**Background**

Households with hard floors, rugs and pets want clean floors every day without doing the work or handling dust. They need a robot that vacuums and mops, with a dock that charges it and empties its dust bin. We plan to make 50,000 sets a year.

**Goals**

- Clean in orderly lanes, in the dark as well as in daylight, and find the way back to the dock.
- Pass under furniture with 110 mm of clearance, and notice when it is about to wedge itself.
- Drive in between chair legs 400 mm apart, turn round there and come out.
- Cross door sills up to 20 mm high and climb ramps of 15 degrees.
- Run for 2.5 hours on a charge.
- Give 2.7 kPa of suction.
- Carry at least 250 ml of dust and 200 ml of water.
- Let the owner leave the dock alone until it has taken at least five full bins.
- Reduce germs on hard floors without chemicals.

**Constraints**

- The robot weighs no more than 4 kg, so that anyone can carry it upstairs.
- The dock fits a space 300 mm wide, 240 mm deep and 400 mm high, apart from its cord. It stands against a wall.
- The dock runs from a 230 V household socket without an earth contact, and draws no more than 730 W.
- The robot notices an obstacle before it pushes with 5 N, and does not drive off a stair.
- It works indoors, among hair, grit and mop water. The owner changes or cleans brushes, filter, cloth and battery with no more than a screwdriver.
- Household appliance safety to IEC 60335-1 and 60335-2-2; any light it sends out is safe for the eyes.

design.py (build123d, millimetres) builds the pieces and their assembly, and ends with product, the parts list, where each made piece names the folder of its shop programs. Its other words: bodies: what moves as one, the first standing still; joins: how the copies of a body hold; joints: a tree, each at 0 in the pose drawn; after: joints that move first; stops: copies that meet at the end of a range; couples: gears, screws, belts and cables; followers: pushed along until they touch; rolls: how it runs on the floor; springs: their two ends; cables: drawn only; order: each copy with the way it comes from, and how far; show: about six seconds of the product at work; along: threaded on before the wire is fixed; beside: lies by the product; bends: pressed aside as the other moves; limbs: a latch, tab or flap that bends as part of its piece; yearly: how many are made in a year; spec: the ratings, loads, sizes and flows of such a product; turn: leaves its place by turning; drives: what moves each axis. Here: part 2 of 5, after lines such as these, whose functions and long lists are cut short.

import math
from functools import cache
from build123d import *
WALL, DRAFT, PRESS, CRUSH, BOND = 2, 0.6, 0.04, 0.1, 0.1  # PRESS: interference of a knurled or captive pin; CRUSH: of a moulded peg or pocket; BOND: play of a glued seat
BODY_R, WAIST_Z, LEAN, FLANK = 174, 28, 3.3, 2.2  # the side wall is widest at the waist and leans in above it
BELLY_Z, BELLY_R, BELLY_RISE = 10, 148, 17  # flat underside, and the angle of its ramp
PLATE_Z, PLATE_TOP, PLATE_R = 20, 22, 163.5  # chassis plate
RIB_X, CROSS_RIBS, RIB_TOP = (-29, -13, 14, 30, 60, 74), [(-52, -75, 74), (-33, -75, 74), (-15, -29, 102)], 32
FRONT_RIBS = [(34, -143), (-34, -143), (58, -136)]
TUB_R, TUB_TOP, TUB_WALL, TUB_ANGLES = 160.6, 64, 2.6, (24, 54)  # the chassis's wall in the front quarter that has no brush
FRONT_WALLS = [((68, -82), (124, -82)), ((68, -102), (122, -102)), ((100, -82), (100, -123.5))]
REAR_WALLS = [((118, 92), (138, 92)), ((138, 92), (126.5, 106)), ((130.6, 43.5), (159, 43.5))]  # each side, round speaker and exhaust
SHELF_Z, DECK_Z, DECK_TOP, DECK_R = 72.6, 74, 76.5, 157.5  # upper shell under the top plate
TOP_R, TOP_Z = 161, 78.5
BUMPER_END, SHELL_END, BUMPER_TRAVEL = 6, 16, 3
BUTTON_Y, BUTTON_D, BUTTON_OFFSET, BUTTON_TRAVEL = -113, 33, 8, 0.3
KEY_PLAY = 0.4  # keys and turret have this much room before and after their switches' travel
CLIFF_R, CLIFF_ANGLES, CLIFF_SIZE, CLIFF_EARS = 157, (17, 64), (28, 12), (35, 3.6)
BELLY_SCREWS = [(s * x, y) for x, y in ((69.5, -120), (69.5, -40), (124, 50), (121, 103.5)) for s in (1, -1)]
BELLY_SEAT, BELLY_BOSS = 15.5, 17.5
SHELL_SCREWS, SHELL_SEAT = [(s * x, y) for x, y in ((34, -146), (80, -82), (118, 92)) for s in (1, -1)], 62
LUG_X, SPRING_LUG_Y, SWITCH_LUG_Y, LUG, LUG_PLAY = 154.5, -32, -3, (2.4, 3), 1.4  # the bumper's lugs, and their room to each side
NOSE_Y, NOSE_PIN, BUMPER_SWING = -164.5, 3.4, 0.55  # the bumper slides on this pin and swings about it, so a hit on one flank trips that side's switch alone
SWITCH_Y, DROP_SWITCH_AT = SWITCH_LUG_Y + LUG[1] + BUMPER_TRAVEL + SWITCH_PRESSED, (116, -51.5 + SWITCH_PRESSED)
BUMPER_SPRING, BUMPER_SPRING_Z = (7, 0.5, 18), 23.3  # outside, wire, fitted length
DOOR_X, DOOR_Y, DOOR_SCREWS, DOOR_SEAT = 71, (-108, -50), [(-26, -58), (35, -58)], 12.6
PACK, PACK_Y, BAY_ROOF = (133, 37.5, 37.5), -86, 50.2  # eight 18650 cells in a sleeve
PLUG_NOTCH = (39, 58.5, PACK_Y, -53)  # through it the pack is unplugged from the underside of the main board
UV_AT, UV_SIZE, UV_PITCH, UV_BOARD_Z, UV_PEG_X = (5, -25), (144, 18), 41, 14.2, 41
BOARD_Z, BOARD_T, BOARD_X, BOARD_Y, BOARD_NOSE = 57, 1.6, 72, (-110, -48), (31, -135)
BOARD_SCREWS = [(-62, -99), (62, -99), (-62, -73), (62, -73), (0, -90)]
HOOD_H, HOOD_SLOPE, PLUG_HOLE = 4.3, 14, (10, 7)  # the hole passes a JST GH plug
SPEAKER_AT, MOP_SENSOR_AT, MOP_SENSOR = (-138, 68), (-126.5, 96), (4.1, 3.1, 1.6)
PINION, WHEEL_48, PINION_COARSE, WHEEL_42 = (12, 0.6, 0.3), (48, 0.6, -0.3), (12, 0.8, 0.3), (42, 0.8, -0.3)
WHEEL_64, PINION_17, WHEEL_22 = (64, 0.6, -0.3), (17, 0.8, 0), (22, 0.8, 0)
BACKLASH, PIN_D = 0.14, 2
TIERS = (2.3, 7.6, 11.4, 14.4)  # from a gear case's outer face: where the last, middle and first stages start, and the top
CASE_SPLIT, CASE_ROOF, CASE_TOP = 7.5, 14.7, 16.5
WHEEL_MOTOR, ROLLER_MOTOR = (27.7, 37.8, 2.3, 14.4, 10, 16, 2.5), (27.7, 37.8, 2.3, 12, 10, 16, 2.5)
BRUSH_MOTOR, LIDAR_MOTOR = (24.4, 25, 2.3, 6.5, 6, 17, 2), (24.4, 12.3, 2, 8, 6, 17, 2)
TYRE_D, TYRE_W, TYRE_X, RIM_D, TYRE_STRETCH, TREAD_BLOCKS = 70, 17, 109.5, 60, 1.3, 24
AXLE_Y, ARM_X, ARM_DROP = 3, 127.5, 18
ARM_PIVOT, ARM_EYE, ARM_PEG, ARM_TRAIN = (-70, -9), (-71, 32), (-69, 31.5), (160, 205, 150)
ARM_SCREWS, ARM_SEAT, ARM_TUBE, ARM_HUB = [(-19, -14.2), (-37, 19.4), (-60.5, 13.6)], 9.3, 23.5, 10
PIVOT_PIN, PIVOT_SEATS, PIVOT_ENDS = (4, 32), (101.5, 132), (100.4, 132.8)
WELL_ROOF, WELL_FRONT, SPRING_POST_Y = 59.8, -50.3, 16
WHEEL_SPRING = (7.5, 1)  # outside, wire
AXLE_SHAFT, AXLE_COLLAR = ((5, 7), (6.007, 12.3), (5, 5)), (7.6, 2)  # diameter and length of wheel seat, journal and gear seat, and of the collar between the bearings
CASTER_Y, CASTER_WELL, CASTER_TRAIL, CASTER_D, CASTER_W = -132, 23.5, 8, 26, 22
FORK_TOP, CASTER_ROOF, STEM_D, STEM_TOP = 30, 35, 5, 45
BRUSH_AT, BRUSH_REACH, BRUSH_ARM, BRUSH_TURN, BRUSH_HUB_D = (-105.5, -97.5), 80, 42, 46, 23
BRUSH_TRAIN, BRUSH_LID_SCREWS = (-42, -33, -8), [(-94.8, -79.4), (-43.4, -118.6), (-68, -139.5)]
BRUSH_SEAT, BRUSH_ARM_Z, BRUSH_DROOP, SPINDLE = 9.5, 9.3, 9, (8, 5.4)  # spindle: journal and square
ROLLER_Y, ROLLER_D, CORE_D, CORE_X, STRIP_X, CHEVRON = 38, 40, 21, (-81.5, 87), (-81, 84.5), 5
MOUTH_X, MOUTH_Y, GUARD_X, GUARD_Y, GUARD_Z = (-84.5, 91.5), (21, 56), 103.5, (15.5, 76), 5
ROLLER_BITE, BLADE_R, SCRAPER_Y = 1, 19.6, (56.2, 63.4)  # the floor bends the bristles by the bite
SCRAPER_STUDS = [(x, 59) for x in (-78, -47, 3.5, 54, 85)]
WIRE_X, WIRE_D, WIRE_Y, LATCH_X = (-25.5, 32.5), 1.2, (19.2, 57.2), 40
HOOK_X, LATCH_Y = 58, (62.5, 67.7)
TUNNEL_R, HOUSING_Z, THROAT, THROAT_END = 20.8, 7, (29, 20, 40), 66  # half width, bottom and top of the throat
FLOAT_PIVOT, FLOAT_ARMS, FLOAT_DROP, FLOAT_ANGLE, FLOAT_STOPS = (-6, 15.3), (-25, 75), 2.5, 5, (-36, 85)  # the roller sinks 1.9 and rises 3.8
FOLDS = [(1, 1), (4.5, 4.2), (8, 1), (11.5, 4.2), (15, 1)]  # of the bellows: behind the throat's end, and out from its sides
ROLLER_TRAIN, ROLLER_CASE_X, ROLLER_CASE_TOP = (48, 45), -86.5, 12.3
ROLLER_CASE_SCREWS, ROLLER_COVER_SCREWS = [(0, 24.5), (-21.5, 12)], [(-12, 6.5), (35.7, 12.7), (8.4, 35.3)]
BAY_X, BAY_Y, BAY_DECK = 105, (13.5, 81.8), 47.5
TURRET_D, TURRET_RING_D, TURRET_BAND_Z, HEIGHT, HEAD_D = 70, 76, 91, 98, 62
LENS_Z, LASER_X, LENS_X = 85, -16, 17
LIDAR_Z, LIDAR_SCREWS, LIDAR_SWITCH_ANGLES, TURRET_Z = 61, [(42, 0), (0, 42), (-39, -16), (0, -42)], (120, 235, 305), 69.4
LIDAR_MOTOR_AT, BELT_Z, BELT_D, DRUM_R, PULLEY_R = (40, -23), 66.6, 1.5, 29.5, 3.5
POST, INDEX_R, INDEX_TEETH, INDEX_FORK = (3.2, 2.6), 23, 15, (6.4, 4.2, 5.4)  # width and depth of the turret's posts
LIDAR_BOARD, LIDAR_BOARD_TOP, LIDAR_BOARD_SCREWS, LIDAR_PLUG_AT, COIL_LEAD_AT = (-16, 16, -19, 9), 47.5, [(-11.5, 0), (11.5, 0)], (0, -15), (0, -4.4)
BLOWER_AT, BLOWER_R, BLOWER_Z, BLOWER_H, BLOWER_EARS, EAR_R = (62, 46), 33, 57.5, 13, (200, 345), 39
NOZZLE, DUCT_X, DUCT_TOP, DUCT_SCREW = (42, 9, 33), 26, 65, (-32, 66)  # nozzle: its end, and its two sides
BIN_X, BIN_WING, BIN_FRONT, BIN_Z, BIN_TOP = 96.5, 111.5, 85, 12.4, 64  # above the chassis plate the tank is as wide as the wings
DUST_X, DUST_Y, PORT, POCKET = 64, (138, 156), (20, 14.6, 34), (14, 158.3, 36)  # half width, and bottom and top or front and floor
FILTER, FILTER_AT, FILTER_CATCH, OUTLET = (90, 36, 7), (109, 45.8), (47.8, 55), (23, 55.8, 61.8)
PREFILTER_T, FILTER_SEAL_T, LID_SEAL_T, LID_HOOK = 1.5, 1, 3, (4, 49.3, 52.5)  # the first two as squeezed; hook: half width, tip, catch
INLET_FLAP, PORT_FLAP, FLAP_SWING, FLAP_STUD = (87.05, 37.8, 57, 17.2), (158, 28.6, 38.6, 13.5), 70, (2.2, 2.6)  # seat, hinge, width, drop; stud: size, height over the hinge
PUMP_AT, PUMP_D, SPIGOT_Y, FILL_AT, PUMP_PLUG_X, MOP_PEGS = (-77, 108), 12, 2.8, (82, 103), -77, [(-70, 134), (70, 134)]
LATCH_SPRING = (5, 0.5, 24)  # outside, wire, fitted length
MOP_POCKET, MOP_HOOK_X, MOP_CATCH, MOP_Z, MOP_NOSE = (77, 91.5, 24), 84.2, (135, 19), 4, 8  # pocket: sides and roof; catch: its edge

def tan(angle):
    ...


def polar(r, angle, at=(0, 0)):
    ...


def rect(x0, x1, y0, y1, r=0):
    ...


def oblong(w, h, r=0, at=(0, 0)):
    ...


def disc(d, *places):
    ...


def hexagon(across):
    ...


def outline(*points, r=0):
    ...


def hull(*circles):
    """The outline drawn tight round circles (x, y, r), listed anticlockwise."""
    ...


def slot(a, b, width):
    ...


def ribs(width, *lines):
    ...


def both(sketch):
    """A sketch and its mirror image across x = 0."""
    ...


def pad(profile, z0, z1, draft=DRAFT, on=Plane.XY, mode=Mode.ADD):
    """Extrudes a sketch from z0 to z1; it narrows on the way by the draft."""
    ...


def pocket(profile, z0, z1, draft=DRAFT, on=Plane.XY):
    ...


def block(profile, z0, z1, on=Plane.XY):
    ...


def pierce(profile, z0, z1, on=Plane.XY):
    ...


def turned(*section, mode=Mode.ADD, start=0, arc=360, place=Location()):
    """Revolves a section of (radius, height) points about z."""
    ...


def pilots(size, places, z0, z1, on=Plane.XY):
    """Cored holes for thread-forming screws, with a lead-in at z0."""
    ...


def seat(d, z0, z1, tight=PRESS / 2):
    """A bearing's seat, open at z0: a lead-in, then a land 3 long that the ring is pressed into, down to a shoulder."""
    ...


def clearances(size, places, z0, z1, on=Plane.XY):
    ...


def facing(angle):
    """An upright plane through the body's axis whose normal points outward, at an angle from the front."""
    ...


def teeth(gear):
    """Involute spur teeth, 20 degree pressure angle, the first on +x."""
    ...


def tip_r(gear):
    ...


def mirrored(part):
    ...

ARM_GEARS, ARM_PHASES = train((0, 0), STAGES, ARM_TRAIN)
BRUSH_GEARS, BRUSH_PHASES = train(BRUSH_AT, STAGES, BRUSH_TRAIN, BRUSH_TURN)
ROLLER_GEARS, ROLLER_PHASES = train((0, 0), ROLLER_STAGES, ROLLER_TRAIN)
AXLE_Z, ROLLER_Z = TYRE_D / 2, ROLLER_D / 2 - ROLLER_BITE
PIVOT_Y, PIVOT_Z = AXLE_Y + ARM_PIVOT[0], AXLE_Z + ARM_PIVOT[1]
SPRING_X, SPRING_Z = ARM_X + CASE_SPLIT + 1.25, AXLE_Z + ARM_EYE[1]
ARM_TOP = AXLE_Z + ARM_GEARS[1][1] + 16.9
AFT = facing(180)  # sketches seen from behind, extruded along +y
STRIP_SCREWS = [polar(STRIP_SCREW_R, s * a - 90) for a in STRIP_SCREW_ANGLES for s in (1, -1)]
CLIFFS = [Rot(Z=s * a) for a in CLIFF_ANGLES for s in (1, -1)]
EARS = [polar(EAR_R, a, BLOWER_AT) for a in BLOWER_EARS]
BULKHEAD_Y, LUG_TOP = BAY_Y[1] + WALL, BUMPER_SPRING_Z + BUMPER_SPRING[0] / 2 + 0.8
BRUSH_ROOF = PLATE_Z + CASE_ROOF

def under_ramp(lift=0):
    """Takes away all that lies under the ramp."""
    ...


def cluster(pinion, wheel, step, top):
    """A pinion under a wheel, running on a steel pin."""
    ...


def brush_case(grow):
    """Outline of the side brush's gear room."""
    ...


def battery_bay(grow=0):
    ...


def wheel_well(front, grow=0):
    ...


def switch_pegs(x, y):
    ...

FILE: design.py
def make_chassis():
    deck, roof, bay_top = BAY_DECK + WALL, WELL_ROOF + WALL, BAY_ROOF + WALL
    low_posts, deck_posts = [p for p in LIDAR_SCREWS if p[1] < BAY_Y[0]], [p for p in LIDAR_SCREWS if p[1] > BAY_Y[0]]
    spring_end, spring_room = SPRING_LUG_Y + LUG[1] + BUMPER_SPRING[2], BUMPER_SPRING[0] / 2 + 0.25
    with BuildPart() as chassis:
        block(disc(2 * PLATE_R) + (disc(2 * BODY_R - 5.2) & rect(-200, 200, SHELL_END + 0.5, 200)), PLATE_Z, PLATE_TOP)
        block(Sketch() + [rect(x - 3, x + 3, y + 2.33 + BUMPER_TRAVEL, y + 12) for x, y in STRIP_SCREWS[:4]], PLATE_Z, PLATE_TOP)  # the bumper's columns stop on these
        block(rect(-8, 8, NOSE_Y - 3.8, 2 - PLATE_R), PLATE_Z, PLATE_TOP)
        # Housings that stand on the plate
        pad(battery_bay(2.2), PLATE_TOP, bay_top)
        pad(disc(2 * CASTER_WELL + 4.6, (0, CASTER_Y)), PLATE_TOP, CASTER_ROOF + WALL)
        pad(disc(2 * CASTER_WELL + 4.6, (0, CASTER_Y)), PLATE_Z, BELLY_Z + WALL)
        under_ramp(WALL + 0.1)
        pad(disc(10, (0, CASTER_Y)), CASTER_ROOF + WALL, STEM_TOP)
        pad(both(wheel_well(WELL_FRONT - 0.4, 2.1)), PLATE_TOP, roof)
        pad(both(rect(TYRE_X - 3.6, ARM_X + 3.2, AXLE_Y - 28.5, AXLE_Y + 28.5)), roof, TYRE_D + 3.5)
        pad(rect(-BAY_X - 2.2, BAY_X + 2.2, BAY_Y[0] - 2.2, BULKHEAD_Y), PLATE_TOP, deck)
        pad(rect(-BIN_X - 2.5, BIN_X + 2.5, BAY_Y[1] - 0.4, BULKHEAD_Y - 0.3), deck, DECK_Z - 0.2)
        pad(both(rect(BIN_X, BIN_WING + 2.6, BAY_Y[1] - 0.4, BULKHEAD_Y) + rect(BIN_WING + 0.2, BIN_WING + 2.6, BAY_Y[1], 114)), PLATE_TOP, BIN_TOP)
        pad(brush_case(1.6) + disc(5.6, *BRUSH_LID_SCREWS), PLATE_TOP, BRUSH_ROOF)
        pad(both(rect(LUG_X - 5.7, LUG_X + 5.7, SPRING_LUG_Y - 2.2, spring_end + 2.2)), PLATE_TOP, LUG_TOP + 2.3)
        block(oblong(MOP_SENSOR[0] + 2.6, MOP_SENSOR[1] + 2.6, 1, MOP_SENSOR_AT) - oblong(MOP_SENSOR[0] - CRUSH, MOP_SENSOR[1] - CRUSH, at=MOP_SENSOR_AT), PLATE_TOP, PLATE_TOP + MOP_SENSOR[2])
        pad(disc(29, SPEAKER_AT) - disc(24.6, SPEAKER_AT), PLATE_TOP, PLATE_TOP + 5)
        pad(ribs(1.7, *[((x, PACK_Y + 20.7), (x, BAY_Y[0] - 1.1)) for x in RIB_X], *[((x0, y), (x1, y)) for y, x0, x1 in CROSS_RIBS],
                 *[((x, PACK_Y - 20.7), (x, y)) for x, y in FRONT_RIBS]), PLATE_TOP, RIB_TOP)
        tub = (disc(2 * TUB_R) - disc(2 * (TUB_R - TUB_WALL))) & outline((0, 0), *[polar(200, a - 90) for a in TUB_ANGLES])
        pad(tub + both(ribs(TUB_WALL, *REAR_WALLS)), PLATE_TOP, TUB_TOP)
        pad(ribs(TUB_WALL, *FRONT_WALLS), PLATE_TOP, bay_top - 1)
        # Their rooms
        pocket(battery_bay(), PLATE_Z, BAY_ROOF)
        pocket(rect(*PLUG_NOTCH), PLATE_Z, BAY_ROOF)
        pocket(disc(2 * CASTER_WELL + 0.6, (0, CASTER_Y)), BELLY_Z + WALL, CASTER_ROOF)
        pocket(both(wheel_well(PIVOT_Y + 3.6) + rect(79, TYRE_X, PIVOT_Y + 3.6, -28.5)), PLATE_Z, WELL_ROOF)
        pocket(both(rect(TYRE_X - 1.5, ARM_X + 1.1, AXLE_Y - 26.5, AXLE_Y + 26.5)), WELL_ROOF, TYRE_D + 1.5)
        pocket(rect(-BAY_X, BAY_X, *BAY_Y), PLATE_Z, BAY_DECK)
        pocket(rect(-BAY_X + 0.2, -41.5, -7.5, 56), PLATE_Z, deck)
        pocket(rect(-THROAT[0] - 5, THROAT[0] + 5, THROAT_END, BIN_FRONT), PLATE_Z, THROAT[2] + 4.5)
        pocket(rect(-DUCT_X - 0.5, DUCT_X + 0.5, THROAT_END, BIN_FRONT), DECK_Z, deck)
        pocket(oblong(11.5, 8, at=(PUMP_PLUG_X, BULKHEAD_Y)), DECK_Z, 55)
        pocket(brush_case(0), BRUSH_ROOF, PLATE_TOP)
        # Shoulders hold each bumper spring squeezed until the strip's lug comes up between them
        pocket(both(rect(LUG_X - LUG[0] / 2 - LUG_PLAY, LUG_X + LUG[0] / 2 + LUG_PLAY, SPRING_LUG_Y - 0.05, spring_end - 1)
                    + rect(LUG_X - spring_room, LUG_X + spring_room, SPRING_LUG_Y + LUG[1] - 0.4, spring_end + 0.06)), PLATE_Z, LUG_TOP + 0.3)
        pierce(slot((0, NOSE_Y), (0, NOSE_Y + BUMPER_TRAVEL), NOSE_PIN + 0.3), PLATE_Z, PLATE_TOP)
        pierce(rect(-BIN_X + 2.9, BIN_X - 2.9, BULKHEAD_Y, 200) + (rect(-BIN_WING - 1.5, BIN_WING + 1.5, 100, 200) - disc(2 * BODY_R - 11)), PLATE_Z, PLATE_TOP)
        pierce(both(rect(PIVOT_SEATS[0] + 2.2, PIVOT_SEATS[1] - 2.2, PIVOT_Y - 5.5, PIVOT_Y + 5) + rect(SPRING_X - 1.8, ARM_X + CASE_TOP + 0.3, PIVOT_Y - 5.5, PIVOT_Y + 5)
                    + rect(LUG_X - 3.9, LUG_X + 3.9, SWITCH_LUG_Y - 0.05, SWITCH_LUG_Y + LUG[1] + BUMPER_TRAVEL + 0.03)), PLATE_Z, PLATE_TOP)
        pierce(oblong(*PLUG_HOLE, 1, UV_AT) + [place * oblong(*PLUG_HOLE, 1, (0, -CLIFF_R)) for place in CLIFFS], PLATE_Z, PLATE_TOP)  # the sockets of the belly's boards stand in these
        pierce(both(rect(ARM_X - 0.4, ARM_X + WALL + 0.4, WELL_FRONT - 1, WELL_FRONT + 3.5)), WELL_ROOF, roof)
        # Up stops of the wheel arms, blind seats of their pins, and seats of the roller housing's pins
        block(both(oblong(5.6, 8, at=(ARM_X + 4, AXLE_Y + ARM_GEARS[1][0]))), WELL_ROOF, ARM_TOP)
        pad(both(Sketch() + [rect(x - 2.2, x + 2.2, PIVOT_Y - 4.2, PIVOT_Y + 3.6) for x in PIVOT_SEATS]), PLATE_TOP, PIVOT_Z + 4.2)
        for s in (1, -1):
            pierce(slot((PIVOT_Y, BELLY_Z), (PIVOT_Y, PIVOT_Z), PIVOT_PIN[0] + 0.1), s * PIVOT_ENDS[0], s * PIVOT_ENDS[1], Plane.YZ)
        pad(Sketch() + [oblong(3.4, 7.6, at=(x + s * 4, FLOAT_PIVOT[0])) for x in FLOAT_ARMS for s in (1, -1)], PLATE_Z, BELLY_Z + 2.2)
        pierce(slot((FLOAT_PIVOT[0], 5), FLOAT_PIVOT, 3.75), FLOAT_ARMS[0] - 7, FLOAT_ARMS[1] + 7, Plane.YZ)
        pierce(Sketch() + [rect(x - 2.6, x + 2.6, BAY_Y[0] - 6, BAY_Y[0] + 1) for x in FLOAT_ARMS], PLATE_Z, PLATE_Z + 0.6)  # room for the housing's arms to rise
        risen = FLOAT_PIVOT[1] + polar(math.dist(FLOAT_PIVOT, (ROLLER_Y, ROLLER_Z)), math.degrees(math.atan2(ROLLER_Z - FLOAT_PIVOT[1], ROLLER_Y - FLOAT_PIVOT[0])) + FLOAT_ANGLE)[1]
        block(Sketch() + [oblong(1.7, 10, at=(x, ROLLER_Y)) for x in FLOAT_STOPS], BAY_DECK, risen + TUNNEL_R + WALL + 0.02)  # up stops of the roller housing
        # Hooks of the wheel springs, over the holes that core them
        pad(both(rect(SPRING_X - 1.5, SPRING_X + 1.5, SPRING_POST_Y - 4.5, SPRING_POST_Y)), roof, SPRING_Z + 3)
        block(both(rect(SPRING_X - 1.3, SPRING_X + 1.3, SPRING_POST_Y - 1, SPRING_POST_Y + 2)), SPRING_Z + 1.2, SPRING_Z + 3)
        pierce(both(rect(SPRING_X - 2, SPRING_X + 2, SPRING_POST_Y, SPRING_POST_Y + 3)), WELL_ROOF, roof)
        # Posts and bosses
        pad(disc(10.6, *SHELL_SCREWS), PLATE_TOP, SHELL_SEAT + WALL)
        pad(disc(8.6, *low_posts), PLATE_TOP, LIDAR_Z)
        pad(disc(8, *deck_posts), deck, LIDAR_Z)
        pad(disc(5.4, *BOARD_SCREWS), bay_top, BOARD_Z)
        pad(disc(5.4, *EARS), deck, BLOWER_Z + 4.5)
        pad(disc(5.4, DUCT_SCREW), deck, BLOWER_Z - 1.8)
        pad(disc(7, *BELLY_SCREWS), PLATE_TOP, 27)
        block(disc(7, *BELLY_SCREWS) + disc(5, BRUSH_GEARS[1]), PLATE_Z, BELLY_BOSS)
        pad(disc(5.4, *DOOR_SCREWS), PLATE_Z, DOOR_SEAT + 1.6)
        pad(disc(4, *[(UV_AT[0] + s * 50, UV_AT[1]) for s in (1, -1)]), PLATE_Z, UV_BOARD_Z + 1)
        pad(disc(15, BRUSH_AT), PLATE_Z, PLATE_TOP - 6)
        block(disc(5, BRUSH_GEARS[1]), PLATE_TOP, PLATE_Z + TIERS[0] - 0.05)
        pad(disc(5, BRUSH_GEARS[2]), PLATE_TOP, PLATE_Z + TIERS[1] - 0.2)
        block(both(disc(2 + CRUSH, *switch_pegs(LUG_X, SWITCH_Y))), PLATE_TOP, PLATE_TOP + 3)
        block(both(disc(2 + CRUSH, *switch_pegs(*DROP_SWITCH_AT))), roof, roof + 3)
        # Holes
        pocket(disc(7.2, *SHELL_SCREWS), PLATE_Z, SHELL_SEAT)
        pocket(disc(5.2, *low_posts), PLATE_Z, LIDAR_Z - 7)
        pocket(disc(4.6, *deck_posts), BAY_DECK, LIDAR_Z - 7)
        clearances(2.9, SHELL_SCREWS, SHELL_SEAT, SHELL_SEAT + WALL)
        pilots(2.9, BELLY_SCREWS, BELLY_BOSS, 27)
        for places, start, end in ((LIDAR_SCREWS, LIDAR_Z, LIDAR_Z - 7), (BOARD_SCREWS, BOARD_Z, BAY_ROOF + 1), (EARS, BLOWER_Z + 4.5, deck + 1), ([DUCT_SCREW], BLOWER_Z - 1.8, deck - 0.5),
                                   (DOOR_SCREWS, DOOR_SEAT + 1.6, PLATE_Z + 0.5), (BRUSH_LID_SCREWS, BRUSH_ROOF, BRUSH_ROOF - 9)):
            pilots(2.2, places, start, end)
        pierce(disc(STEM_D + 0.1, (0, CASTER_Y)), CASTER_ROOF, STEM_TOP)
        pierce(disc(SPINDLE[0] + 3 - PRESS, BRUSH_AT), PLATE_TOP - 6, PLATE_TOP)
        pierce(disc(PIN_D - PRESS / 2, BRUSH_GEARS[1]), PLATE_Z - 1, PLATE_TOP + 1)
        pierce(disc(PIN_D - PRESS / 2, BRUSH_GEARS[2]), PLATE_Z + 1.5, BRUSH_ROOF)
    return chassis.part


# ---------------------------------------------------------------- wheel module, about the axle; z points outward from the arm's inner face
def arm_outline(inset=0):
    out, second, first, motor = ARM_GEARS
    return hull((*out, 19.4 - inset), (*second, 16.9 - inset), (*motor, 13.5 - inset), (*first, 16.9 - inset))


def motor_screws(motor, at, mesh_angle):
    return [polar(motor[5] / 2, mesh_angle + s * 90, at) for s in (1, -1)]


def motor_seat(motor, at, mesh_angle, z0, z1):
    pierce(disc(motor[4] + 0.1, at), z0, z1)
    clearances(motor[6], motor_screws(motor, at, mesh_angle), z0, z1)


@cache
def make_left_arm():
    out, second, first, motor = ARM_GEARS
    with BuildPart() as arm:
        block(arm_outline() + hull((*ARM_PIVOT, 4), (*motor, 8), (*ARM_PEG, 3)) + hull((*ARM_PIVOT, 4), (*first, 16.6)), 0, WALL)
        pad(arm_outline(), WALL, CASE_SPLIT, 1)
        pad(Pos(ARM_PIVOT) * outline((5.6, -4.4), (31, -7.2), (20, 14), (5.6, 14), (4.2, 6.5), (4.2, 0), r=1), WALL, CASE_SPLIT - 0.5, 1)  # the walls run on to the pivot
        pocket(Pos(ARM_PIVOT) * outline((7.4, -2.2), (21, -3.7), (6.4, 8.8), r=1.3), CASE_SPLIT, WALL, 1)
        pocket(arm_outline(1.6), CASE_SPLIT, WALL, 1)
        pad(disc(17.4), 0, -ARM_HUB, 1)
        pad(disc(8, ARM_PIVOT), 0, -ARM_TUBE, 0.8)
        pad(disc(4, ARM_PEG), 0, -10)  # presses the drop switch
        block(disc(5, second), TIERS[0] - 0.05, -2.2)
        pad(hull((*ARM_PIVOT, 4), (*motor, 8)) - disc(WHEEL_MOTOR[0] + 0.8, motor), 0, -2.2, 2)
        pad(disc(5, first), WALL, TIERS[1] - 0.2)
        pad(disc(5.4, *ARM_SCREWS), WALL, CASE_SPLIT, 1)
        pilots(2.2, ARM_SCREWS, CASE_SPLIT, 1.2)
        pocket(disc(11.6), 5 - ARM_HUB, WALL - 5, 2)  # two seats for 686 bearings, with a shoulder between
        seat(13, -ARM_HUB, 5 - ARM_HUB)
        seat(13, WALL, WALL - 5)
        pocket(disc(PIVOT_PIN[0] + 0.7, ARM_PIVOT), -ARM_TUBE, -4, 1)
        pierce(disc(PIVOT_PIN[0] - PRESS, ARM_PIVOT), -4, WALL)
        pierce(disc(PIN_D - PRESS / 2, second), -1, TIERS[0])
        pierce(disc(PIN_D - PRESS / 2, first), 1.5, CASE_SPLIT)
        motor_seat(WHEEL_MOTOR, motor, ARM_TRAIN[2], 0, WALL)
    return arm.part


@cache
def make_left_arm_cover():
    out, second, first, motor = ARM_GEARS
    slope = lambda drop: outline((-2, CASE_TOP - drop), (21, 9.4 - drop), (21, 20), (-2, 20))
    horn = lambda inset: hull((*ARM_EYE, 3.5 - inset), (motor[0] - 9.5, motor[1] - 1, 3.5 - inset), (motor[0] - 6, motor[1] + 3, 3.5 - inset))
    with BuildPart() as cover:
        pad(arm_outline(), CASE_SPLIT, CASE_TOP, 1)
        pierce(slope(0), -30, 30, Plane.XZ)
        block(horn(0), CASE_SPLIT, CASE_SPLIT + 2.5)  # the spring's eye, also the down stop
        pad(horn(0.2) & rect(-80, 0, 0, ARM_EYE[1] - 6), CASE_SPLIT + 2.5, CASE_TOP - 0.5, 1)
        pocket(Pos(ARM_EYE) * hull((0, 0, 1.5), (5.2, -15, 1.2), (7.3, -11.2, 1.2)), CASE_TOP, CASE_SPLIT + 2.5, 1)
        with BuildPart(mode=Mode.SUBTRACT):
            pad(arm_outline(1.6), CASE_SPLIT, CASE_ROOF, 1)
            pierce(slope(CASE_TOP - CASE_ROOF), -30, 30, Plane.XZ)
        pad(disc(7.3, *ARM_SCREWS), CASE_ROOF, CASE_SPLIT)
        pad(disc(5, second), CASE_ROOF, TIERS[2] - 0.1)
        pocket(disc(4.9, *ARM_SCREWS), CASE_TOP, ARM_SEAT)
        clearances(2.2, ARM_SCREWS, CASE_SPLIT, ARM_SEAT)
        for at, end in ((first, CASE_TOP - 0.9), (second, 13.1)):
            pierce(disc(PIN_D + 0.05, at), CASE_SPLIT, end)
        pierce(disc(2.6, ARM_EYE), CASE_SPLIT, CASE_TOP)
    return cover.part


def make_right_arm():
    return mirrored(make_left_arm())


def make_right_arm_cover():
    return mirrored(make_left_arm_cover())


def tyre_keys(grow):
    return Sketch() + [Rot(Z=30 * k) * oblong(2, 3 + grow, at=(RIM_D / 2 - 0.1 + grow, 0)) for k in range(12)]


def make_wheel():
    hub = ARM_X - ARM_HUB - TYRE_X
    with BuildPart() as wheel:
        pad(disc(RIM_D + 2), 1, 0, 2)
        pad(disc(RIM_D), 1, TYRE_W)
        pad(tyre_keys(0), 1, 3.6, 2)
        pocket(disc(RIM_D - 4), TYRE_W, WALL)
        pad(disc(10), WALL, hub - 0.5)
        block(disc(7.8), hub - 0.5, hub)
        with PolarLocations(0, 6):
            pad(rect(4, RIM_D / 2 - 1.5, -0.65, 0.65), WALL, hub - 1.5)
        pierce(disc(AXLE_SHAFT[0][0] - PRESS), hub - AXLE_SHAFT[0][1], hub - 2)
        pocket(disc(AXLE_SHAFT[0][0] - PRESS), hub - 2, hub, -2)
        pierce(disc(26) - disc(23), 0, 0.4)
    return wheel.part


def make_tyre():
    with BuildPart() as tyre:
        block(disc(TYRE_D), 0, TYRE_W)
        pierce(disc(RIM_D - TYRE_STRETCH), 1, 3.6)
        pocket(disc(RIM_D - TYRE_STRETCH), 3.6, TYRE_W)
        pierce(disc(RIM_D + 2 - TYRE_STRETCH - 0.1), 0, 1)
        pierce(tyre_keys(0.02), 1, 3.7)
        for start, (z0, z1) in ((3.75, (0, TYRE_W / 2)), (11.25, (TYRE_W / 2, TYRE_W))):  # two staggered rows of blocks
            with PolarLocations(TYRE_D / 2, TREAD_BLOCKS, start):
                pierce(oblong(3.6, 3), z0, z1)
    return tyre.part


def make_axle():
    """Both ends are knurled, for the wheel and for the output gear; the collar spaces the bearings' inner rings and takes the force of pressing"""
    (d0, l0), (d1, l1), (d2, l2) = AXLE_SHAFT
    with BuildPart() as axle:
        turned((0, 0), (d0 / 2 - 0.4, 0), (d0 / 2, 0.4), (d0 / 2, l0), (d1 / 2 - 0.2, l0), (d1 / 2, l0 + 0.2), (d1 / 2, l0 + l1 - 0.2), (d1 / 2 - 0.2, l0 + l1), (d2 / 2, l0 + l1),
               (d2 / 2, l0 + l1 + l2 - 0.4), (d2 / 2 - 0.4, l0 + l1 + l2), (0, l0 + l1 + l2))
        block(disc(AXLE_COLLAR[0]), l0 + BEARINGS[686][3], l0 + BEARINGS[686][3] + AXLE_COLLAR[1])
    return axle.part


def coil(outside, wire, length):
    with BuildPart() as spring:
        block(disc(outside) - disc(outside - 2 * wire), 0, length)
    return spring.part


WHEEL_SPRING_Y = (AXLE_Y + ARM_EYE[0], SPRING_POST_Y)


def make_wheel_spring():
    return coil(*WHEEL_SPRING, WHEEL_SPRING_Y[1] - WHEEL_SPRING_Y[0])


def make_bumper_spring():
    return coil(*BUMPER_SPRING)


def make_latch_spring():
    return coil(*LATCH_SPRING)


# ---------------------------------------------------------------- caster, about its stem on the floor
def make_caster_fork():
    r, half, axle = CASTER_WELL - 1.3, CASTER_W / 2 + 0.4, CASTER_D / 2
    room = lambda grow: rect(-half - grow, half + grow, -30, axle - CASTER_TRAIL + 1.2 + grow)
    dome = lambda d: [(0, 7 + d), (10, 7 + d), (16.5 - d / 2, 9.5 + d * 0.9), (r - 1.2 - d * 0.9, 14 + d / 2), (r - 0.2 - d, 19), (r - d, FORK_TOP), (0, FORK_TOP)]
    with BuildPart() as fork:
        turned(*dome(0))
        with BuildPart(mode=Mode.SUBTRACT):
            turned(*dome(1.8))
            pocket(room(1.8) + oblong(2 * r + 2, 5.4, at=(0, -CASTER_TRAIL)), 5, FORK_TOP - 1.5)
        pocket(room(0), 7, CASTER_D + 0.8)
        pocket(rect(-half + 0.3, half - 0.3, -30, 4.5), FORK_TOP, FORK_TOP - 1.5)
        pierce(rect(-half - 2, half + 2, -30, -15), FORK_TOP - 1.5, FORK_TOP)
        pad(disc(9.4), CASTER_D + 1, CASTER_ROOF - 0.05)
        pierce(disc(STEM_D - PRESS), CASTER_D + 2, CASTER_ROOF)
        jaws = both(outline((0, 0), (1.05, 0), (1.05, -1), (1.5, -7), (0, -7))) + disc(2.55)  # the axle snaps past them
        pierce(Pos(-CASTER_TRAIL, axle) * jaws, -15.2, 15.2, Plane.YZ)
        pierce(both(rect(5.4, 6.6, 8, 22)), 7, 7.5)
    return fork.part


def make_caster_wheel():
    r, half = CASTER_D / 2, CASTER_W / 2
    with BuildPart() as wheel:
        with BuildSketch(Plane.XZ):
            with BuildLine():
                ThreePointArc((r - 2.2, -half), (r, 0), (r - 2.2, half))
                Polyline((r - 2.2, half), (1.43, half), (1.3, 2.5), (1.3, -2.5), (1.43, -half), (r - 2.2, -half))
            make_face()
        revolve(axis=Axis.Z)
        for s in (1, -1):
            pocket(disc(CASTER_D - 7) - disc(6.4), s * half, s * 1.2, 1)
    return wheel.part


STEM_FOOT, STEM_CLIP = CASTER_D + 2, (4, 0.8)  # groove for a DIN 6799 clip: diameter, width


def make_caster_stem():
    """Its foot is knurled for the fork"""
    r, groove, top = STEM_D / 2, STEM_TOP + 0.1 - STEM_FOOT, STEM_TOP + 2.5 - STEM_FOOT
    with BuildPart() as stem:
        turned((0, 0), (r - 0.4, 0), (r, 0.4), (r, groove), (STEM_CLIP[0] / 2, groove), (STEM_CLIP[0] / 2, groove + STEM_CLIP[1]), (r, groove + STEM_CLIP[1]), (r, top - 0.4), (r - 0.4, top), (0, top))
    return stem.part

# ---------------------------------------------------------------- side brush
def make_brush_lid():
    """Closes the gear room and carries the motor"""
    out, second, first, motor = BRUSH_GEARS
    with BuildPart() as lid:
        block(brush_case(1.4) + disc(6.4, *BRUSH_LID_SCREWS) - battery_bay(2.4), BRUSH_ROOF, BRUSH_ROOF + WALL)
        pad(disc(5, second), BRUSH_ROOF, PLATE_Z + TIERS[2] - 0.1)
        pad(disc(7.6, out) - disc(4.6, out), BRUSH_ROOF, PLATE_Z + TIERS[1] - 0.1)
        for at, end in ((first, 15.6), (second, 13.1)):
            pierce(disc(PIN_D + 0.05, at), PLATE_TOP, PLATE_Z + end)
        clearances(2.2, BRUSH_LID_SCREWS, BRUSH_ROOF, BRUSH_ROOF + WALL)
        motor_seat(BRUSH_MOTOR, motor, BRUSH_TRAIN[2], BRUSH_ROOF, BRUSH_ROOF + WALL)
    return lid.part


def make_brush_gear():
    """Output gear and spindle in one, about its axis on the floor"""
    z0, z1, end = PLATE_Z + TIERS[0], PLATE_Z + TIERS[1] - 0.3, BRUSH_SEAT + 1.5
    with BuildPart() as gear:
        block(teeth(WHEEL_42), z0, z1)
        pierce(disc(2 * tip_r(WHEEL_42) - 8) - disc(9), z0 + 2.4, z1)
        block(disc(10.5), PLATE_TOP + 0.05, z0)
        block(disc(SPINDLE[0] - 0.08), PLATE_TOP - 6.2, z0)
        pad(oblong(SPINDLE[1], SPINDLE[1]), PLATE_TOP - 6.2, end)
        pocket(disc(4), z1, end + 7.5)
        pilots(2.2, [(0, 0)], end, end + 6)
    return gear.part


def along_arm(k):
    """A plane across an arm of the side brush; its normal runs out and down the arm."""
    return Plane(Pos(0, 0, BRUSH_ARM_Z) * Rot(Z=120 * k) * Rot(Y=90 + BRUSH_DROOP))


def make_side_brush():
    r = BRUSH_HUB_D / 2
    with BuildPart() as brush:
        turned((0, 4.6), (5, 4.6), (r - 2, 5.6), (r, BRUSH_ARM_Z - r * tan(BRUSH_DROOP)), (r - 0.2, 13), (0, 13))
        for k in range(3):
            with BuildSketch(along_arm(k).offset(r - 2)):
                Ellipse(2.2, 3.8)
            with BuildSketch(along_arm(k).offset(BRUSH_ARM)):
                Ellipse(2.1, 2.7)
            loft()
            pierce(disc(2.6), BRUSH_ARM - 8, BRUSH_ARM, along_arm(k))
        pocket(disc(BRUSH_HUB_D - 4), 13, 8.2, 2)
        pad(disc(10.4), 8.2, PLATE_TOP - 6.3, 1)
        pocket(oblong(SPINDLE[1] + 0.1, SPINDLE[1] + 0.1), PLATE_TOP - 6.3, BRUSH_SEAT + 1.5)
        pocket(disc(5.4), 4.6, BRUSH_SEAT, 2)
        clearances(2.2, [(0, 0)], BRUSH_SEAT, BRUSH_SEAT + 1.5)
    return brush.part


def make_tuft(bent=True):
    """A bundle of nylon bristles that fans out, along z from the brush's axis. Straight, its tip would reach 4 under the floor, which bends its outer two thirds flat."""
    sine, cosine = math.sin(math.radians(BRUSH_DROOP)), math.cos(math.radians(BRUSH_DROOP))
    with BuildPart() as tuft:
        block(disc(2.6), BRUSH_ARM - 8, BRUSH_ARM + 1)
        for reach, thick, wide in ((BRUSH_ARM + 1, 1.3, 2.2), (BRUSH_ARM + 12, 1.15, 3.2), (BRUSH_REACH, 0.75, 5.5)):
            lift = max(thick - (BRUSH_ARM_Z - reach * sine) / cosine, 0) if bent else 0
            with BuildSketch(Plane.XY.offset(reach)), Locations((-lift, 0)):
                Ellipse(thick, wide)
        loft(ruled=True)
    return tuft.part


# ---------------------------------------------------------------- roller and its floating housing
def arch(r):
    """Section of a tunnel round the roller's axis; its legs spread for draft."""
    return hull((ROLLER_Y - r + 0.7, 0, 1), (ROLLER_Y + r - 0.7, 0, 1), (ROLLER_Y, ROLLER_Z, r))


def make_roller_housing():
    x0, x1, (half, z0, z1) = ROLLER_CASE_X, MOUTH_X[1] + WALL, THROAT
    bosses = [(ROLLER_Y - u, ROLLER_Z + v) for u, v in ROLLER_CASE_SCREWS]
    with BuildPart() as housing:
        for r, end in ((TUNNEL_R + WALL, x1), (13.4, x1 + 2.5)):
            with BuildPart():
                block(arch(r), x0, end, Plane.YZ)
                pad(rect(x0 - 5, end, 0, 90), HOUSING_Z, 50, mode=Mode.INTERSECT)
        pad(rect(-half, half, ROLLER_Y + 9, THROAT_END + 1), z0, z1)
        pad(rect(-half - 0.5, half + 0.5, THROAT_END - 1.4, THROAT_END + 1), z0 - 0.5, z1 + 0.5)  # the bellows hooks behind this bead
        pierce(rect(-50, 50, THROAT_END, 90), z0 - 1, z1 + 1)
        block(rect(x0, -half - 2, ROLLER_Y, GUARD_Y[1] - 3) + rect(half + 2, x1, ROLLER_Y, GUARD_Y[1] - 3), HOUSING_Z, HOUSING_Z + WALL)
        for (y, z), foot in zip(bosses, (ROLLER_Z, HOUSING_Z)):
            block(hull((y, z, 2.6), (y, foot + 2.9, 2.9)), x0, x0 + 7, Plane.YZ)
        for x in FLOAT_ARMS:
            block(hull((*FLOAT_PIVOT, 2.8), (GUARD_Y[0] + 1, FLOAT_PIVOT[1] + 0.45, 2.8)), x - 2, x + 2, Plane.YZ)
            block(disc(3.6, FLOAT_PIVOT), x - 5.7, x + 5.7, Plane.YZ)
        with BuildPart(mode=Mode.SUBTRACT):
            block(arch(TUNNEL_R), x0, x1, Plane.YZ)
            pad(rect(*MOUTH_X, 0, 90), HOUSING_Z, 50, mode=Mode.INTERSECT)
        pierce(arch(11.4), MOUTH_X[1] - 1, 100, Plane.YZ)
        pocket(rect(-half + 2, half - 2, z0 + 1.8, z1 - 1.8), THROAT_END, ROLLER_Y + 4, on=AFT)
        pierce(disc(19.9, (ROLLER_Y, ROLLER_Z)), x0, MOUTH_X[0] + 1, Plane.YZ)
        pilots(2.2, bosses, x0, x0 + 5.5, Plane.YZ)
        pierce(both(rect(LATCH_X - 5.5, LATCH_X + 5.5, LATCH_Y[0] - 0.5, LATCH_Y[1] + 0.2)), HOUSING_Z, HOUSING_Z + WALL)
        pierce(both(rect(HOOK_X - 5.5, HOOK_X + 5.5, 14, 18)), HOUSING_Z + 1.9, HOUSING_Z + 4.9)
    return housing.part


def make_guard():
    top, (a, b), (y0, y1) = HOUSING_Z, LATCH_Y, GUARD_Y
    latch = outline((a, top), (a + 0.2, top + 12), (b - 0.2, top + 12), (b - 0.05, top + 4.6), (b + 0.8, top + 2.6), (b + 0.8, top + 2.05), (b, top + 2.05), (b - 0.05, GUARD_Z), (b - 1.3, GUARD_Z),
                    (b - 1.5, top + 10.6), (a + 1.5, top + 10.6), (a + 1.3, top))
    hook = outline((17.3, top), (17.2, top + 2), (16.5, top + 2), (16.5, top + 2.5), (17.4, top + 4.4), (18.3, top + 4.4), (18.4, top))
    with BuildPart() as guard:
        pad(rect(-GUARD_X, GUARD_X, y0, y1, 1) + rect(-86, 86, y1 - 2, y1 + 3, 1), top, GUARD_Z, 12)
        pad(both(rect(GUARD_X - 1.6, GUARD_X, y0 + 1, y1 - 1)) + oblong(1.8, 16, at=(MOUTH_X[1] + 5.65, ROLLER_Y)), top, top + 6)
        pierce(rect(*MOUTH_X, *MOUTH_Y, 0.8), GUARD_Z, top)
        pierce(both(rect(LATCH_X - 9, LATCH_X + 9, a + 1.3, y1 + 4)), GUARD_Z, top)
        pocket(both(rect(HOOK_X - 5.5, HOOK_X + 5.5, y0 - 1, 17.3)), top, GUARD_Z, -3)
        for profile, x in ((latch, LATCH_X), (hook, HOOK_X)):
            with BuildPart():
                block(profile, -70, 70, Plane.YZ)
                pad(both(rect(x - 5, x + 5, 0, 90)), GUARD_Z, 21, 1, mode=Mode.INTERSECT)
        wire_holes = [(x, y) for x in WIRE_X for y in WIRE_Y]
        block(disc(3.2, *wire_holes), top, top + 1.6)
        pierce(disc(WIRE_D + BOND, *wire_holes), GUARD_Z, top + 1.6)
        pierce(both(oblong(6, 6, at=(19, 68)) + oblong(6, 6, at=(77, 68))), GUARD_Z, GUARD_Z + 0.5)
        pierce(disc(2.4, *SCRAPER_STUDS), GUARD_Z, top)
    return guard.part


def make_scraper():
    """Rubber lip that shuts the gap to the floor behind the mouth; its studs are pressed into the guard."""
    (y0, y1), foot = SCRAPER_Y, GUARD_Z - 1
    with BuildPart() as lip:
        block(outline((y0, GUARD_Z), (y0, foot), (y1 - 1.8, foot), (y1 - 4.6, 0), (y1 - 3.6, 0), (y1, foot), (y1, GUARD_Z)), *MOUTH_X, Plane.YZ)
        pierce(Sketch() + [slot((x, y0 - 2), (x, WIRE_Y[1]), WIRE_D + 0.6) for x in WIRE_X], foot, GUARD_Z)
        block(disc(2.7, *SCRAPER_STUDS), GUARD_Z, HOUSING_Z - 0.2)
    return lip.part


WIRE_LEG, WIRE_BEND = 5.2, 1.5


def make_guard_wire():
    """A staple across the mouth; it starts at the tip of its front leg."""
    span = WIRE_Y[1] - WIRE_Y[0]
    with BuildPart() as wire:
        with BuildLine(Plane.YZ):
            FilletPolyline((0, 0), (0, -WIRE_LEG), (span, -WIRE_LEG), (span, 0), radius=WIRE_BEND)
        with BuildSketch():
            Circle(WIRE_D / 2)
        sweep()
    return wire.part


def chevron(width):
    """The V that a strip follows along the roller, seen from outside."""
    x0, x1 = STRIP_X
    middle = (x0 + x1) / 2
    line = [(x0, -CHEVRON), (middle - 40, -CHEVRON / 2), (middle, CHEVRON), (middle + 40, -CHEVRON / 2), (x1, -CHEVRON)]
    with BuildSketch() as sketch:
        with BuildLine():
            upper, lower = (Spline(*[(x, y + s * width / 2) for x, y in line]) for s in (1, -1))
            Line(upper @ 0, lower @ 0)
            Line(upper @ 1, lower @ 1)
        make_face()
    return sketch.sketch


def groove_plane(k):
    return Plane.XY.rotated((90 * k, 0, 0))


CORE_SEATS = [(CORE_X[0], 1, 16 + BOND), (CORE_X[1], -1, 16 - PRESS / 2)]  # for the coupling and the 688 bearing


def make_roller_core():
    """Along x about its axis, with four V grooves."""
    x0, x1 = CORE_X
    with BuildPart() as core:
        block(disc(CORE_D), x0, x1, Plane.YZ)
        for k in range(4):
            with BuildPart(mode=Mode.SUBTRACT):
                block(chevron(2), 0, CORE_D, groove_plane(k))
                pierce(disc(CORE_D - 2.6), x0, x1, Plane.YZ)
        for end, way, bore in CORE_SEATS:
            pierce(disc(bore), end, end + way * 5, Plane.YZ)
            pocket(disc(14.8), end + way * 5, (x0 + x1) / 2 - way, 0.5, Plane.YZ)
    return core.part


def roller_strip(width, tip, gaps):
    with BuildPart() as strip:
        block(chevron(width), 0, tip)
        pad(disc(2 * tip) - disc(CORE_D - 2.6), *CORE_X, 0, Plane.YZ, Mode.INTERSECT)
        with BuildPart(mode=Mode.SUBTRACT):
            for x, gap in gaps:
                block(oblong(gap, 30, at=(x, 0)), 0, tip)
            pierce(disc(CORE_D + 2), *CORE_X, Plane.YZ)
    return strip.part


def make_blade():
    """Thin, soft wiper that the floor bends by 0.6. Its foot is moulded into the core's groove, and it is slit where it passes the guard's wires."""
    with BuildPart() as blade:
        block(chevron(2), 0, CORE_D)
        pad(disc(CORE_D + 1) - disc(CORE_D - 2.6), *CORE_X, 0, Plane.YZ, Mode.INTERSECT)
        add(roller_strip(1.5, BLADE_R, [(x, 3) for x in WIRE_X]))
    return blade.part


def make_bristle_row():
    pitch = (WIRE_X[1] - WIRE_X[0]) / 10
    return roller_strip(1.9, ROLLER_D / 2, [(WIRE_X[0] + k * pitch, 3 if k in (0, 10) else 1.2) for k in range(-9, 19)])


def make_roller_coupling():
    """Plug with the hexagon socket"""
    with BuildPart() as plug:
        block(disc(16), 0, 5)
        pocket(disc(13.4), 5, 1.6, 2)
        pad(disc(10.6), 1.6, 8.5, 1.2)
        pocket(hexagon(6.9), 0, 7.1)
    return plug.part


def make_roller_cap():
    """Bearing block that comes out with the roller; z points along +x from the core's end."""
    shape = lambda inset: Pos(-ROLLER_Y, -ROLLER_Z) * (arch(11.2 - inset) & rect(0, 90, HOUSING_Z + inset, 50))
    with BuildPart() as cap:
        pad(shape(0), 9, 1)
        pocket(shape(1.7), 9, 2.8)
        pad(disc(9.8), 1, 0, 6)
        pad(disc(8 + PRESS / 2), -2.8, -5, 2)
        block(disc(8 + PRESS / 2), -2.8, 0)  # seat of the 688 bearing
        pocket(disc(4.6), 2.8, -3.5)
    return cap.part


def roller_case_outline(inset=0):
    out, middle, motor = ROLLER_GEARS
    return hull((*middle, tip_r(WHEEL_64) + 2.2 - inset), (*motor, 13.5 - inset)) + disc(2 * (tip_r(WHEEL_22) + 2.2 - inset), out)


def make_roller_gear_case():
    """About the roller's axis; z points outward from the housing's end"""
    out, middle, motor = ROLLER_GEARS
    with BuildPart() as case:
        block(roller_case_outline() + disc(5.6, *ROLLER_COVER_SCREWS) + slot(ROLLER_CASE_SCREWS[1], middle, 7), 0, WALL)
        pad(roller_case_outline() + disc(5.6, *ROLLER_COVER_SCREWS), WALL, ROLLER_CASE_TOP, 1)
        pocket(roller_case_outline(1.6), ROLLER_CASE_TOP, WALL, 1)
        pad(disc(19.7), 0, -4.5)
        seat(16, WALL, -3)  # for the 688 bearing
        pocket(disc(13.8), -3, -4.5, 3)
        pierce(disc(PIN_D - PRESS / 2, middle), 0, WALL)
        pilots(2.2, ROLLER_COVER_SCREWS, ROLLER_CASE_TOP, 3)
        clearances(2.2, ROLLER_CASE_SCREWS, 0, WALL)
        motor_seat(ROLLER_MOTOR, motor, ROLLER_TRAIN[1], 0, WALL)
    return case.part


def make_roller_gear_cover():
    top = ROLLER_CASE_TOP + 1.8
    with BuildPart() as cover:
        block(roller_case_outline(0.1) + disc(5.8, *ROLLER_COVER_SCREWS), ROLLER_CASE_TOP, top)
        block(disc(6, ROLLER_GEARS[1]), TIERS[1] + 3.2, ROLLER_CASE_TOP)
        pad(disc(5, ROLLER_GEARS[1]), top, top + 1.1, 5)
        pierce(disc(PIN_D + 0.05, ROLLER_GEARS[1]), 0, top)
        clearances(2.2, ROLLER_COVER_SCREWS, ROLLER_CASE_TOP, top)
    return cover.part


def make_roller_cluster():
    return cluster(PINION_17, WHEEL_64, TIERS[1] - TIERS[0], TIERS[1] - TIERS[0] + 3)


def make_roller_gear():
    with BuildPart() as gear:
        block(teeth(WHEEL_22), TIERS[0], TIERS[1] - 0.3)
        block(disc(9.6), WALL, TIERS[0])
        block(disc(8 + PRESS / 2), -1, WALL)
        pad(disc(8 + PRESS / 2), -1, -3, 2)
        pad(hexagon(6.7), -3, -11.5)
        pierce(disc(11.5), 4.6, TIERS[1])
        pocket(disc(4), 4.6, -9.5, 1)
    return gear.part


def bellows_tube(inset):
    """The bellows' folded skin from the throat to the bin, set in."""
    half, z0, z1 = THROAT
    rows = [(THROAT_END - 4, 1), *[(THROAT_END + y, grow) for y, grow in FOLDS], (BULKHEAD_Y - 0.2, 3.3), (BIN_FRONT + 2, 3.3)]
    with BuildPart() as tube:
        for y, grow in rows:
            with BuildSketch(AFT.offset(y)):
                add(rect(inset - half - grow, half + grow - inset, z0 - grow + inset, z1 + grow - inset, grow + 0.4 - inset))
        loft(ruled=True)
        if inset:  # groove for the throat's bead
            block(rect(-half - 0.25, half + 0.25, z0 - 0.25, z1 + 0.25, 0.3), THROAT_END - 1.4, THROAT_END + 0.2, AFT)
    return tube.part


def make_bellows():
    """Joins the floating throat to the bin's inlet by two folds of 40 Shore A, which resist the float with about 1 N a millimetre. The bin pushes its leaning lip 0.55 back"""
    half, z0, z1 = THROAT
    with BuildPart() as bellows:
        add(bellows_tube(0))
        block(rect(-half - 8, half + 8, z0 - 5, z1 + 7.5, 3), BULKHEAD_Y - 0.2, BULKHEAD_Y + 0.8, AFT)
        pierce(outline((BIN_FRONT + 0.55, BIN_LIP), (BIN_FRONT + 0.55 + BIN_LIP * tan(DRAFT), 0), (90, 0), (90, BIN_LIP)), -50, 50, Plane.YZ)
        add(bellows_tube(1.1), mode=Mode.SUBTRACT)
    return bellows.part


# ---------------------------------------------------------------- lidar, about the body's axis on the floor
LIDAR_SWITCHES = [polar(42, a) for a in LIDAR_SWITCH_ANGLES]
LIDAR_TOP, ROTOR_TOP, HEAD_TOP, POST_FOOT = LIDAR_Z + WALL, 69.3, HEIGHT - 3, TURRET_Z + 4
HEAD_SCREWS, OPTICS_SCREWS, INDEX_AT = [(-14, 18), (14, 18)], [(-9, 10), (9, 10)], (-INDEX_R, 0)


def make_lidar_base():
    with BuildPart() as base:
        block(hull((0, 0, 34), (*LIDAR_MOTOR_AT, 14)) + [slot((0, 0), at, 9) for at in LIDAR_SCREWS + LIDAR_SWITCHES], LIDAR_Z, LIDAR_TOP)
        pad(disc(36.4), LIDAR_Z, LIDAR_TOP - 10.5)
        pad(disc(6.6, *LIDAR_SCREWS), LIDAR_TOP, TURRET_Z - BUTTON_TRAVEL - KEY_PLAY, 1.5)
        block(disc(4.6, *LIDAR_SCREWS), TURRET_Z - BUTTON_TRAVEL - KEY_PLAY, TURRET_Z + WALL)  # the turret slides on these and stops on their shoulders
        seat(32, LIDAR_TOP, LIDAR_TOP - 7, CRUSH)  # for the 6804 bearing, which its fits alone hold
        pocket(disc(29), LIDAR_TOP - 7, LIDAR_TOP - 8.7, 3)
        pierce(disc(3) + oblong(3, 1.6, 0.6, COIL_LEAD_AT), LIDAR_TOP - 11, LIDAR_TOP)  # the ranges shine down the axis
        pierce(oblong(INDEX_FORK[0] - CRUSH, INDEX_FORK[1] - CRUSH, at=INDEX_AT), LIDAR_Z, LIDAR_TOP)
        pad(disc(5.2, *LIDAR_BOARD_SCREWS), LIDAR_TOP - 10.5, LIDAR_BOARD_TOP)
        pilots(2.2, LIDAR_BOARD_SCREWS, LIDAR_BOARD_TOP, LIDAR_BOARD_TOP + 5.6)
        pocket(disc(2.8, *LIDAR_SCREWS), LIDAR_Z, TURRET_Z + WALL, 1)
        motor_seat(LIDAR_MOTOR, LIDAR_MOTOR_AT, -30, LIDAR_Z, LIDAR_TOP)
    return base.part


def make_lidar_rotor():
    under, foot, journal = ROTOR_TOP - 1.8, BELT_Z - 1.8, (20 + CRUSH) / 2  # the journal is pressed into the 6804 bearing
    with BuildPart() as rotor:
        turned((8.25, LIDAR_TOP - 7), (9.85, LIDAR_TOP - 7), (journal, LIDAR_TOP - 2.8), (journal, LIDAR_TOP), (11.4, LIDAR_TOP), (11.5, under), (DRUM_R - 1.7, under), (DRUM_R - 1.6, foot), (DRUM_R + 1.7, foot),
               (DRUM_R + 1.7, foot + 1), (DRUM_R, foot + 1), (DRUM_R - 0.04, ROTOR_TOP), (8.4, ROTOR_TOP))
        pad(disc(4.8, *OPTICS_SCREWS), under, foot - 0.5)
        pad(disc(5, *HEAD_SCREWS), ROTOR_TOP, HEAD_TOP - 4.4)
        for k in range(INDEX_TEETH):  # they run through the index fork; the narrow one tells where a turn starts
            pad(Rot(Z=360 * k / INDEX_TEETH) * oblong(1.3, 4.8 if k else 2.4, at=(INDEX_R, 0)), under, LIDAR_TOP + 1.2)
        pilots(2.2, OPTICS_SCREWS, ROTOR_TOP, foot - 0.5)
        pilots(2.2, HEAD_SCREWS, HEAD_TOP - 4.4, HEAD_TOP - 14)
    return rotor.part


def make_lidar_head():
    r, foot = HEAD_D / 2, BELT_Z + 1
    with BuildPart() as head:
        turned((DRUM_R + 0.1, foot), (r + 0.2, foot), (r - 0.1, HEAD_TOP - 0.8), (r - 0.9, HEAD_TOP), (0, HEAD_TOP), (0, HEAD_TOP - 1.6), (DRUM_R - 0.2, HEAD_TOP - 1.6))
        pad(disc(7.6, *HEAD_SCREWS), HEAD_TOP - 1.6, HEAD_TOP - 4.4)
        pocket(disc(4.8, *HEAD_SCREWS), HEAD_TOP, HEAD_TOP - 2.6)
        clearances(2.2, HEAD_SCREWS, HEAD_TOP - 4.4, HEAD_TOP)
        pocket(disc(11.4, (LASER_X, LENS_Z)) + oblong(13.4, 10.4, 2, (LENS_X, LENS_Z)), r, 15, 1, facing(0))
    return head.part


def make_lidar_pulley():
    with BuildPart() as pulley:
        turned((1.015, -2), (PULLEY_R + 1.26, -2), (PULLEY_R + 1.26, -0.8), (PULLEY_R, -0.8), (PULLEY_R, 0.8), (PULLEY_R + 1.26, 0.8), (PULLEY_R + 1.26, 2), (1.015, 2))
    return pulley.part


def make_turret():
    """Ring, four posts and the band that carries the cap. It floats on three switches that tell when it is under low furniture."""
    r, ring, sill, half = TURRET_D / 2, TURRET_RING_D / 2, TOP_Z + 0.8, POST[0] / 2
    with BuildPart() as turret:
        turned((r - POST[1], POST_FOOT), (r + 0.25, POST_FOOT), (r - 0.1, HEIGHT - 0.3), (r - 1.25, HEIGHT - 0.3), (r - 1.35, HEIGHT - 1.6), (r - POST[1] - 0.3, HEIGHT - 1.6))
        with PolarLocations(0, 4):
            pocket(rect(half - 0.2, 50, half - 0.2, 50), POST_FOOT, TURRET_BAND_Z, 1)
            pad(rect(r - 1, r + 1.5, -half + 0.1, half - 0.1), sill, POST_FOOT, 1)
        turned((r + 0.9, TURRET_Z), (ring + 0.2, TURRET_Z), (ring, sill - 0.5), (ring - 0.5, sill), (r + 0.7, sill))
        block(Sketch() + [slot((0, 0), at, 7.6) for at in LIDAR_SCREWS + LIDAR_SWITCHES] - disc(TURRET_D + 3), TURRET_Z, TURRET_Z + WALL)  # ears
        block(disc(2.8, *LIDAR_SWITCHES), LIDAR_TOP + 5, DECK_Z - KEY_PLAY)  # between the switches and the deck
        pierce(disc(4.9, *LIDAR_SCREWS), TURRET_Z, TURRET_Z + WALL)
    return turret.part


def make_turret_cap():
    r = TURRET_D / 2 - 1.4
    with BuildPart() as cap:
        turned((0, HEIGHT - 1.6), (r, HEIGHT - 1.6), (r, HEIGHT - 0.3), (r - 0.3, HEIGHT), (0, HEIGHT))
    return cap.part


# ---------------------------------------------------------------- air ducts
DUCT_FOOT, DUCT_ROOF, DUCT_END = BAY_DECK + WALL, BLOWER_Z - 1, BULKHEAD_Y - 0.3


def make_inlet_duct():
    """Leads from the bin's filter to the eye of the blower; the chassis deck is its floor."""
    tall = lambda d: rect(-DUCT_X + d, DUCT_X - d, 50 + d, DUCT_END + 0.1 - d, 1)
    low = lambda d: rect(8 + d, BLOWER_AT[0] + 2 - d, 37 + d, 80.5 - d) + disc(50 - 2 * d, BLOWER_AT)
    with BuildPart() as duct:
        pad(low(0.2), DUCT_FOOT, DUCT_ROOF)
        pad(tall(0), DUCT_FOOT, DUCT_TOP)
        block(slot(DUCT_SCREW, (-DUCT_X + 2, DUCT_SCREW[1]), 6.4), BLOWER_Z - 1.8, BLOWER_Z)
        pocket(low(2), DUCT_FOOT, DUCT_ROOF - 1.6)
        pocket(tall(1.8), DUCT_FOOT, DUCT_TOP - 1.8)
        pierce(disc(28, BLOWER_AT), DUCT_FOOT, BLOWER_Z)
        clearances(2.2, [DUCT_SCREW], BLOWER_Z - 1.8, BLOWER_Z)
        pierce(rect(-OUTLET[0], OUTLET[0], *OUTLET[1:]), DUCT_END - 3, DUCT_END + 1, AFT)
    return duct.part


def make_duct_gasket():
    with BuildPart() as gasket:
        block(oblong(2 * DUCT_X + 0.4, 13, 1) - oblong(2 * OUTLET[0], OUTLET[2] - OUTLET[1], 1), 0, 2.5)
    return gasket.part


def make_blower_gasket():
    with BuildPart() as gasket:
        block(disc(38) - disc(28), 0, 1.5)
    return gasket.part


def make_exhaust_duct():
    """Pushed over the blower's nozzle; it flares toward the left grille."""
    end, y0, y1 = BLOWER_AT[0] + NOZZLE[0], BLOWER_AT[1] + NOZZLE[1], BLOWER_AT[1] + NOZZLE[2]
    with BuildPart() as duct:
        for wall, mode in ((1.6, Mode.ADD), (-0.3, Mode.SUBTRACT)):
            neck = rect(y0 - wall, y1 + wall, BLOWER_Z - wall, BLOWER_Z + BLOWER_H + wall, 0.4 + wall)
            mouth = rect(y0 - 5 - wall, y1 + wall, 38 - wall, BLOWER_Z + BLOWER_H + wall, 0.4 + wall)
            pad(neck, end - 7, end, 0, Plane.YZ, mode)
            loft([Plane.YZ.offset(end) * neck.face(), Plane.YZ.offset(146) * mouth.face()], ruled=True, mode=mode)
    return duct.part


# ---------------------------------------------------------------- bin and water tank
BIN_LIP, BIN_FLOOR, BIN_R, FILTER_TOP = BIN_TOP - WALL, BIN_Z + 1.8, BODY_R - 1.9, FILTER_AT[1] + PREFILTER_T + FILTER[2]


def dust_room(grow=0):
    (y0, y1), x = DUST_Y, PORT[0] + 2
    return outline((-DUST_X - grow, BIN_FRONT + 1.8 - grow), (DUST_X + grow, BIN_FRONT + 1.8 - grow), (DUST_X + grow, y0 + 0.66 * grow), (x + 0.2 * grow, y1 + 0.5 + grow),
                   (-x - 0.2 * grow, y1 + 0.5 + grow), (-DUST_X - grow, y0 + 0.66 * grow))


def bin_lug(inset=0):
    return outline((-43 + inset, 138), (43 - inset, 138), (34 - inset, 180), (-34 + inset, 180)) & disc(2 * (BODY_R - 0.9 - 2.2 * inset))


def pump_well(grow=0):
    x, y = PUMP_AT
    return disc(PUMP_D + 1.6 + 2 * grow, PUMP_AT) + rect(x - 5 - grow, x + 5 + grow, BIN_FRONT + 1.8 - grow, y)


def flap_studs(size):
    _, hinge_z, width, _ = size
    return [(k * (width / 2 - 5), hinge_z + FLAP_STUD[1]) for k in (-1, 0, 1)]


def bin_inlet():
    return rect(-THROAT[0] + 2, THROAT[0] - 2, THROAT[1] + 2, THROAT[2] - 2, 2) + disc(FLAP_STUD[0], *flap_studs(INLET_FLAP))


def rear_openings():
    """What is sunk into the bin from behind, each from one depth to another."""
    (half, z0, z1), (seat_y, hinge_z, *_), (x0, x1, roof), (y, z) = PORT, PORT_FLAP, MOP_POCKET, MOP_CATCH
    return [(rect(-half, half, z0, z1), 175, seat_y),  # emptying port, deep enough for its flap to swing in
            (rect(-half + 2, half - 2, z0 + 1.4, hinge_z - 0.1) + disc(FLAP_STUD[0], *flap_studs(PORT_FLAP)), seat_y, DUST_Y[1] - 2),
            (rect(-LID_HOOK[0] - 0.4, LID_HOOK[0] + 0.4, LID_HOOK[1] - 0.5, LID_HOOK[2]), POCKET[1] + 1, DUST_Y[1] - 1),  # the lid's hook catches here
            (both(rect(x0, x1, BELLY_Z, roof)), 158, y),  # pockets for the mop's hooks, and their catches
            (both(rect(x0 + 1, x1 - 1, z, roof - 0.6)), y, y - 1)]
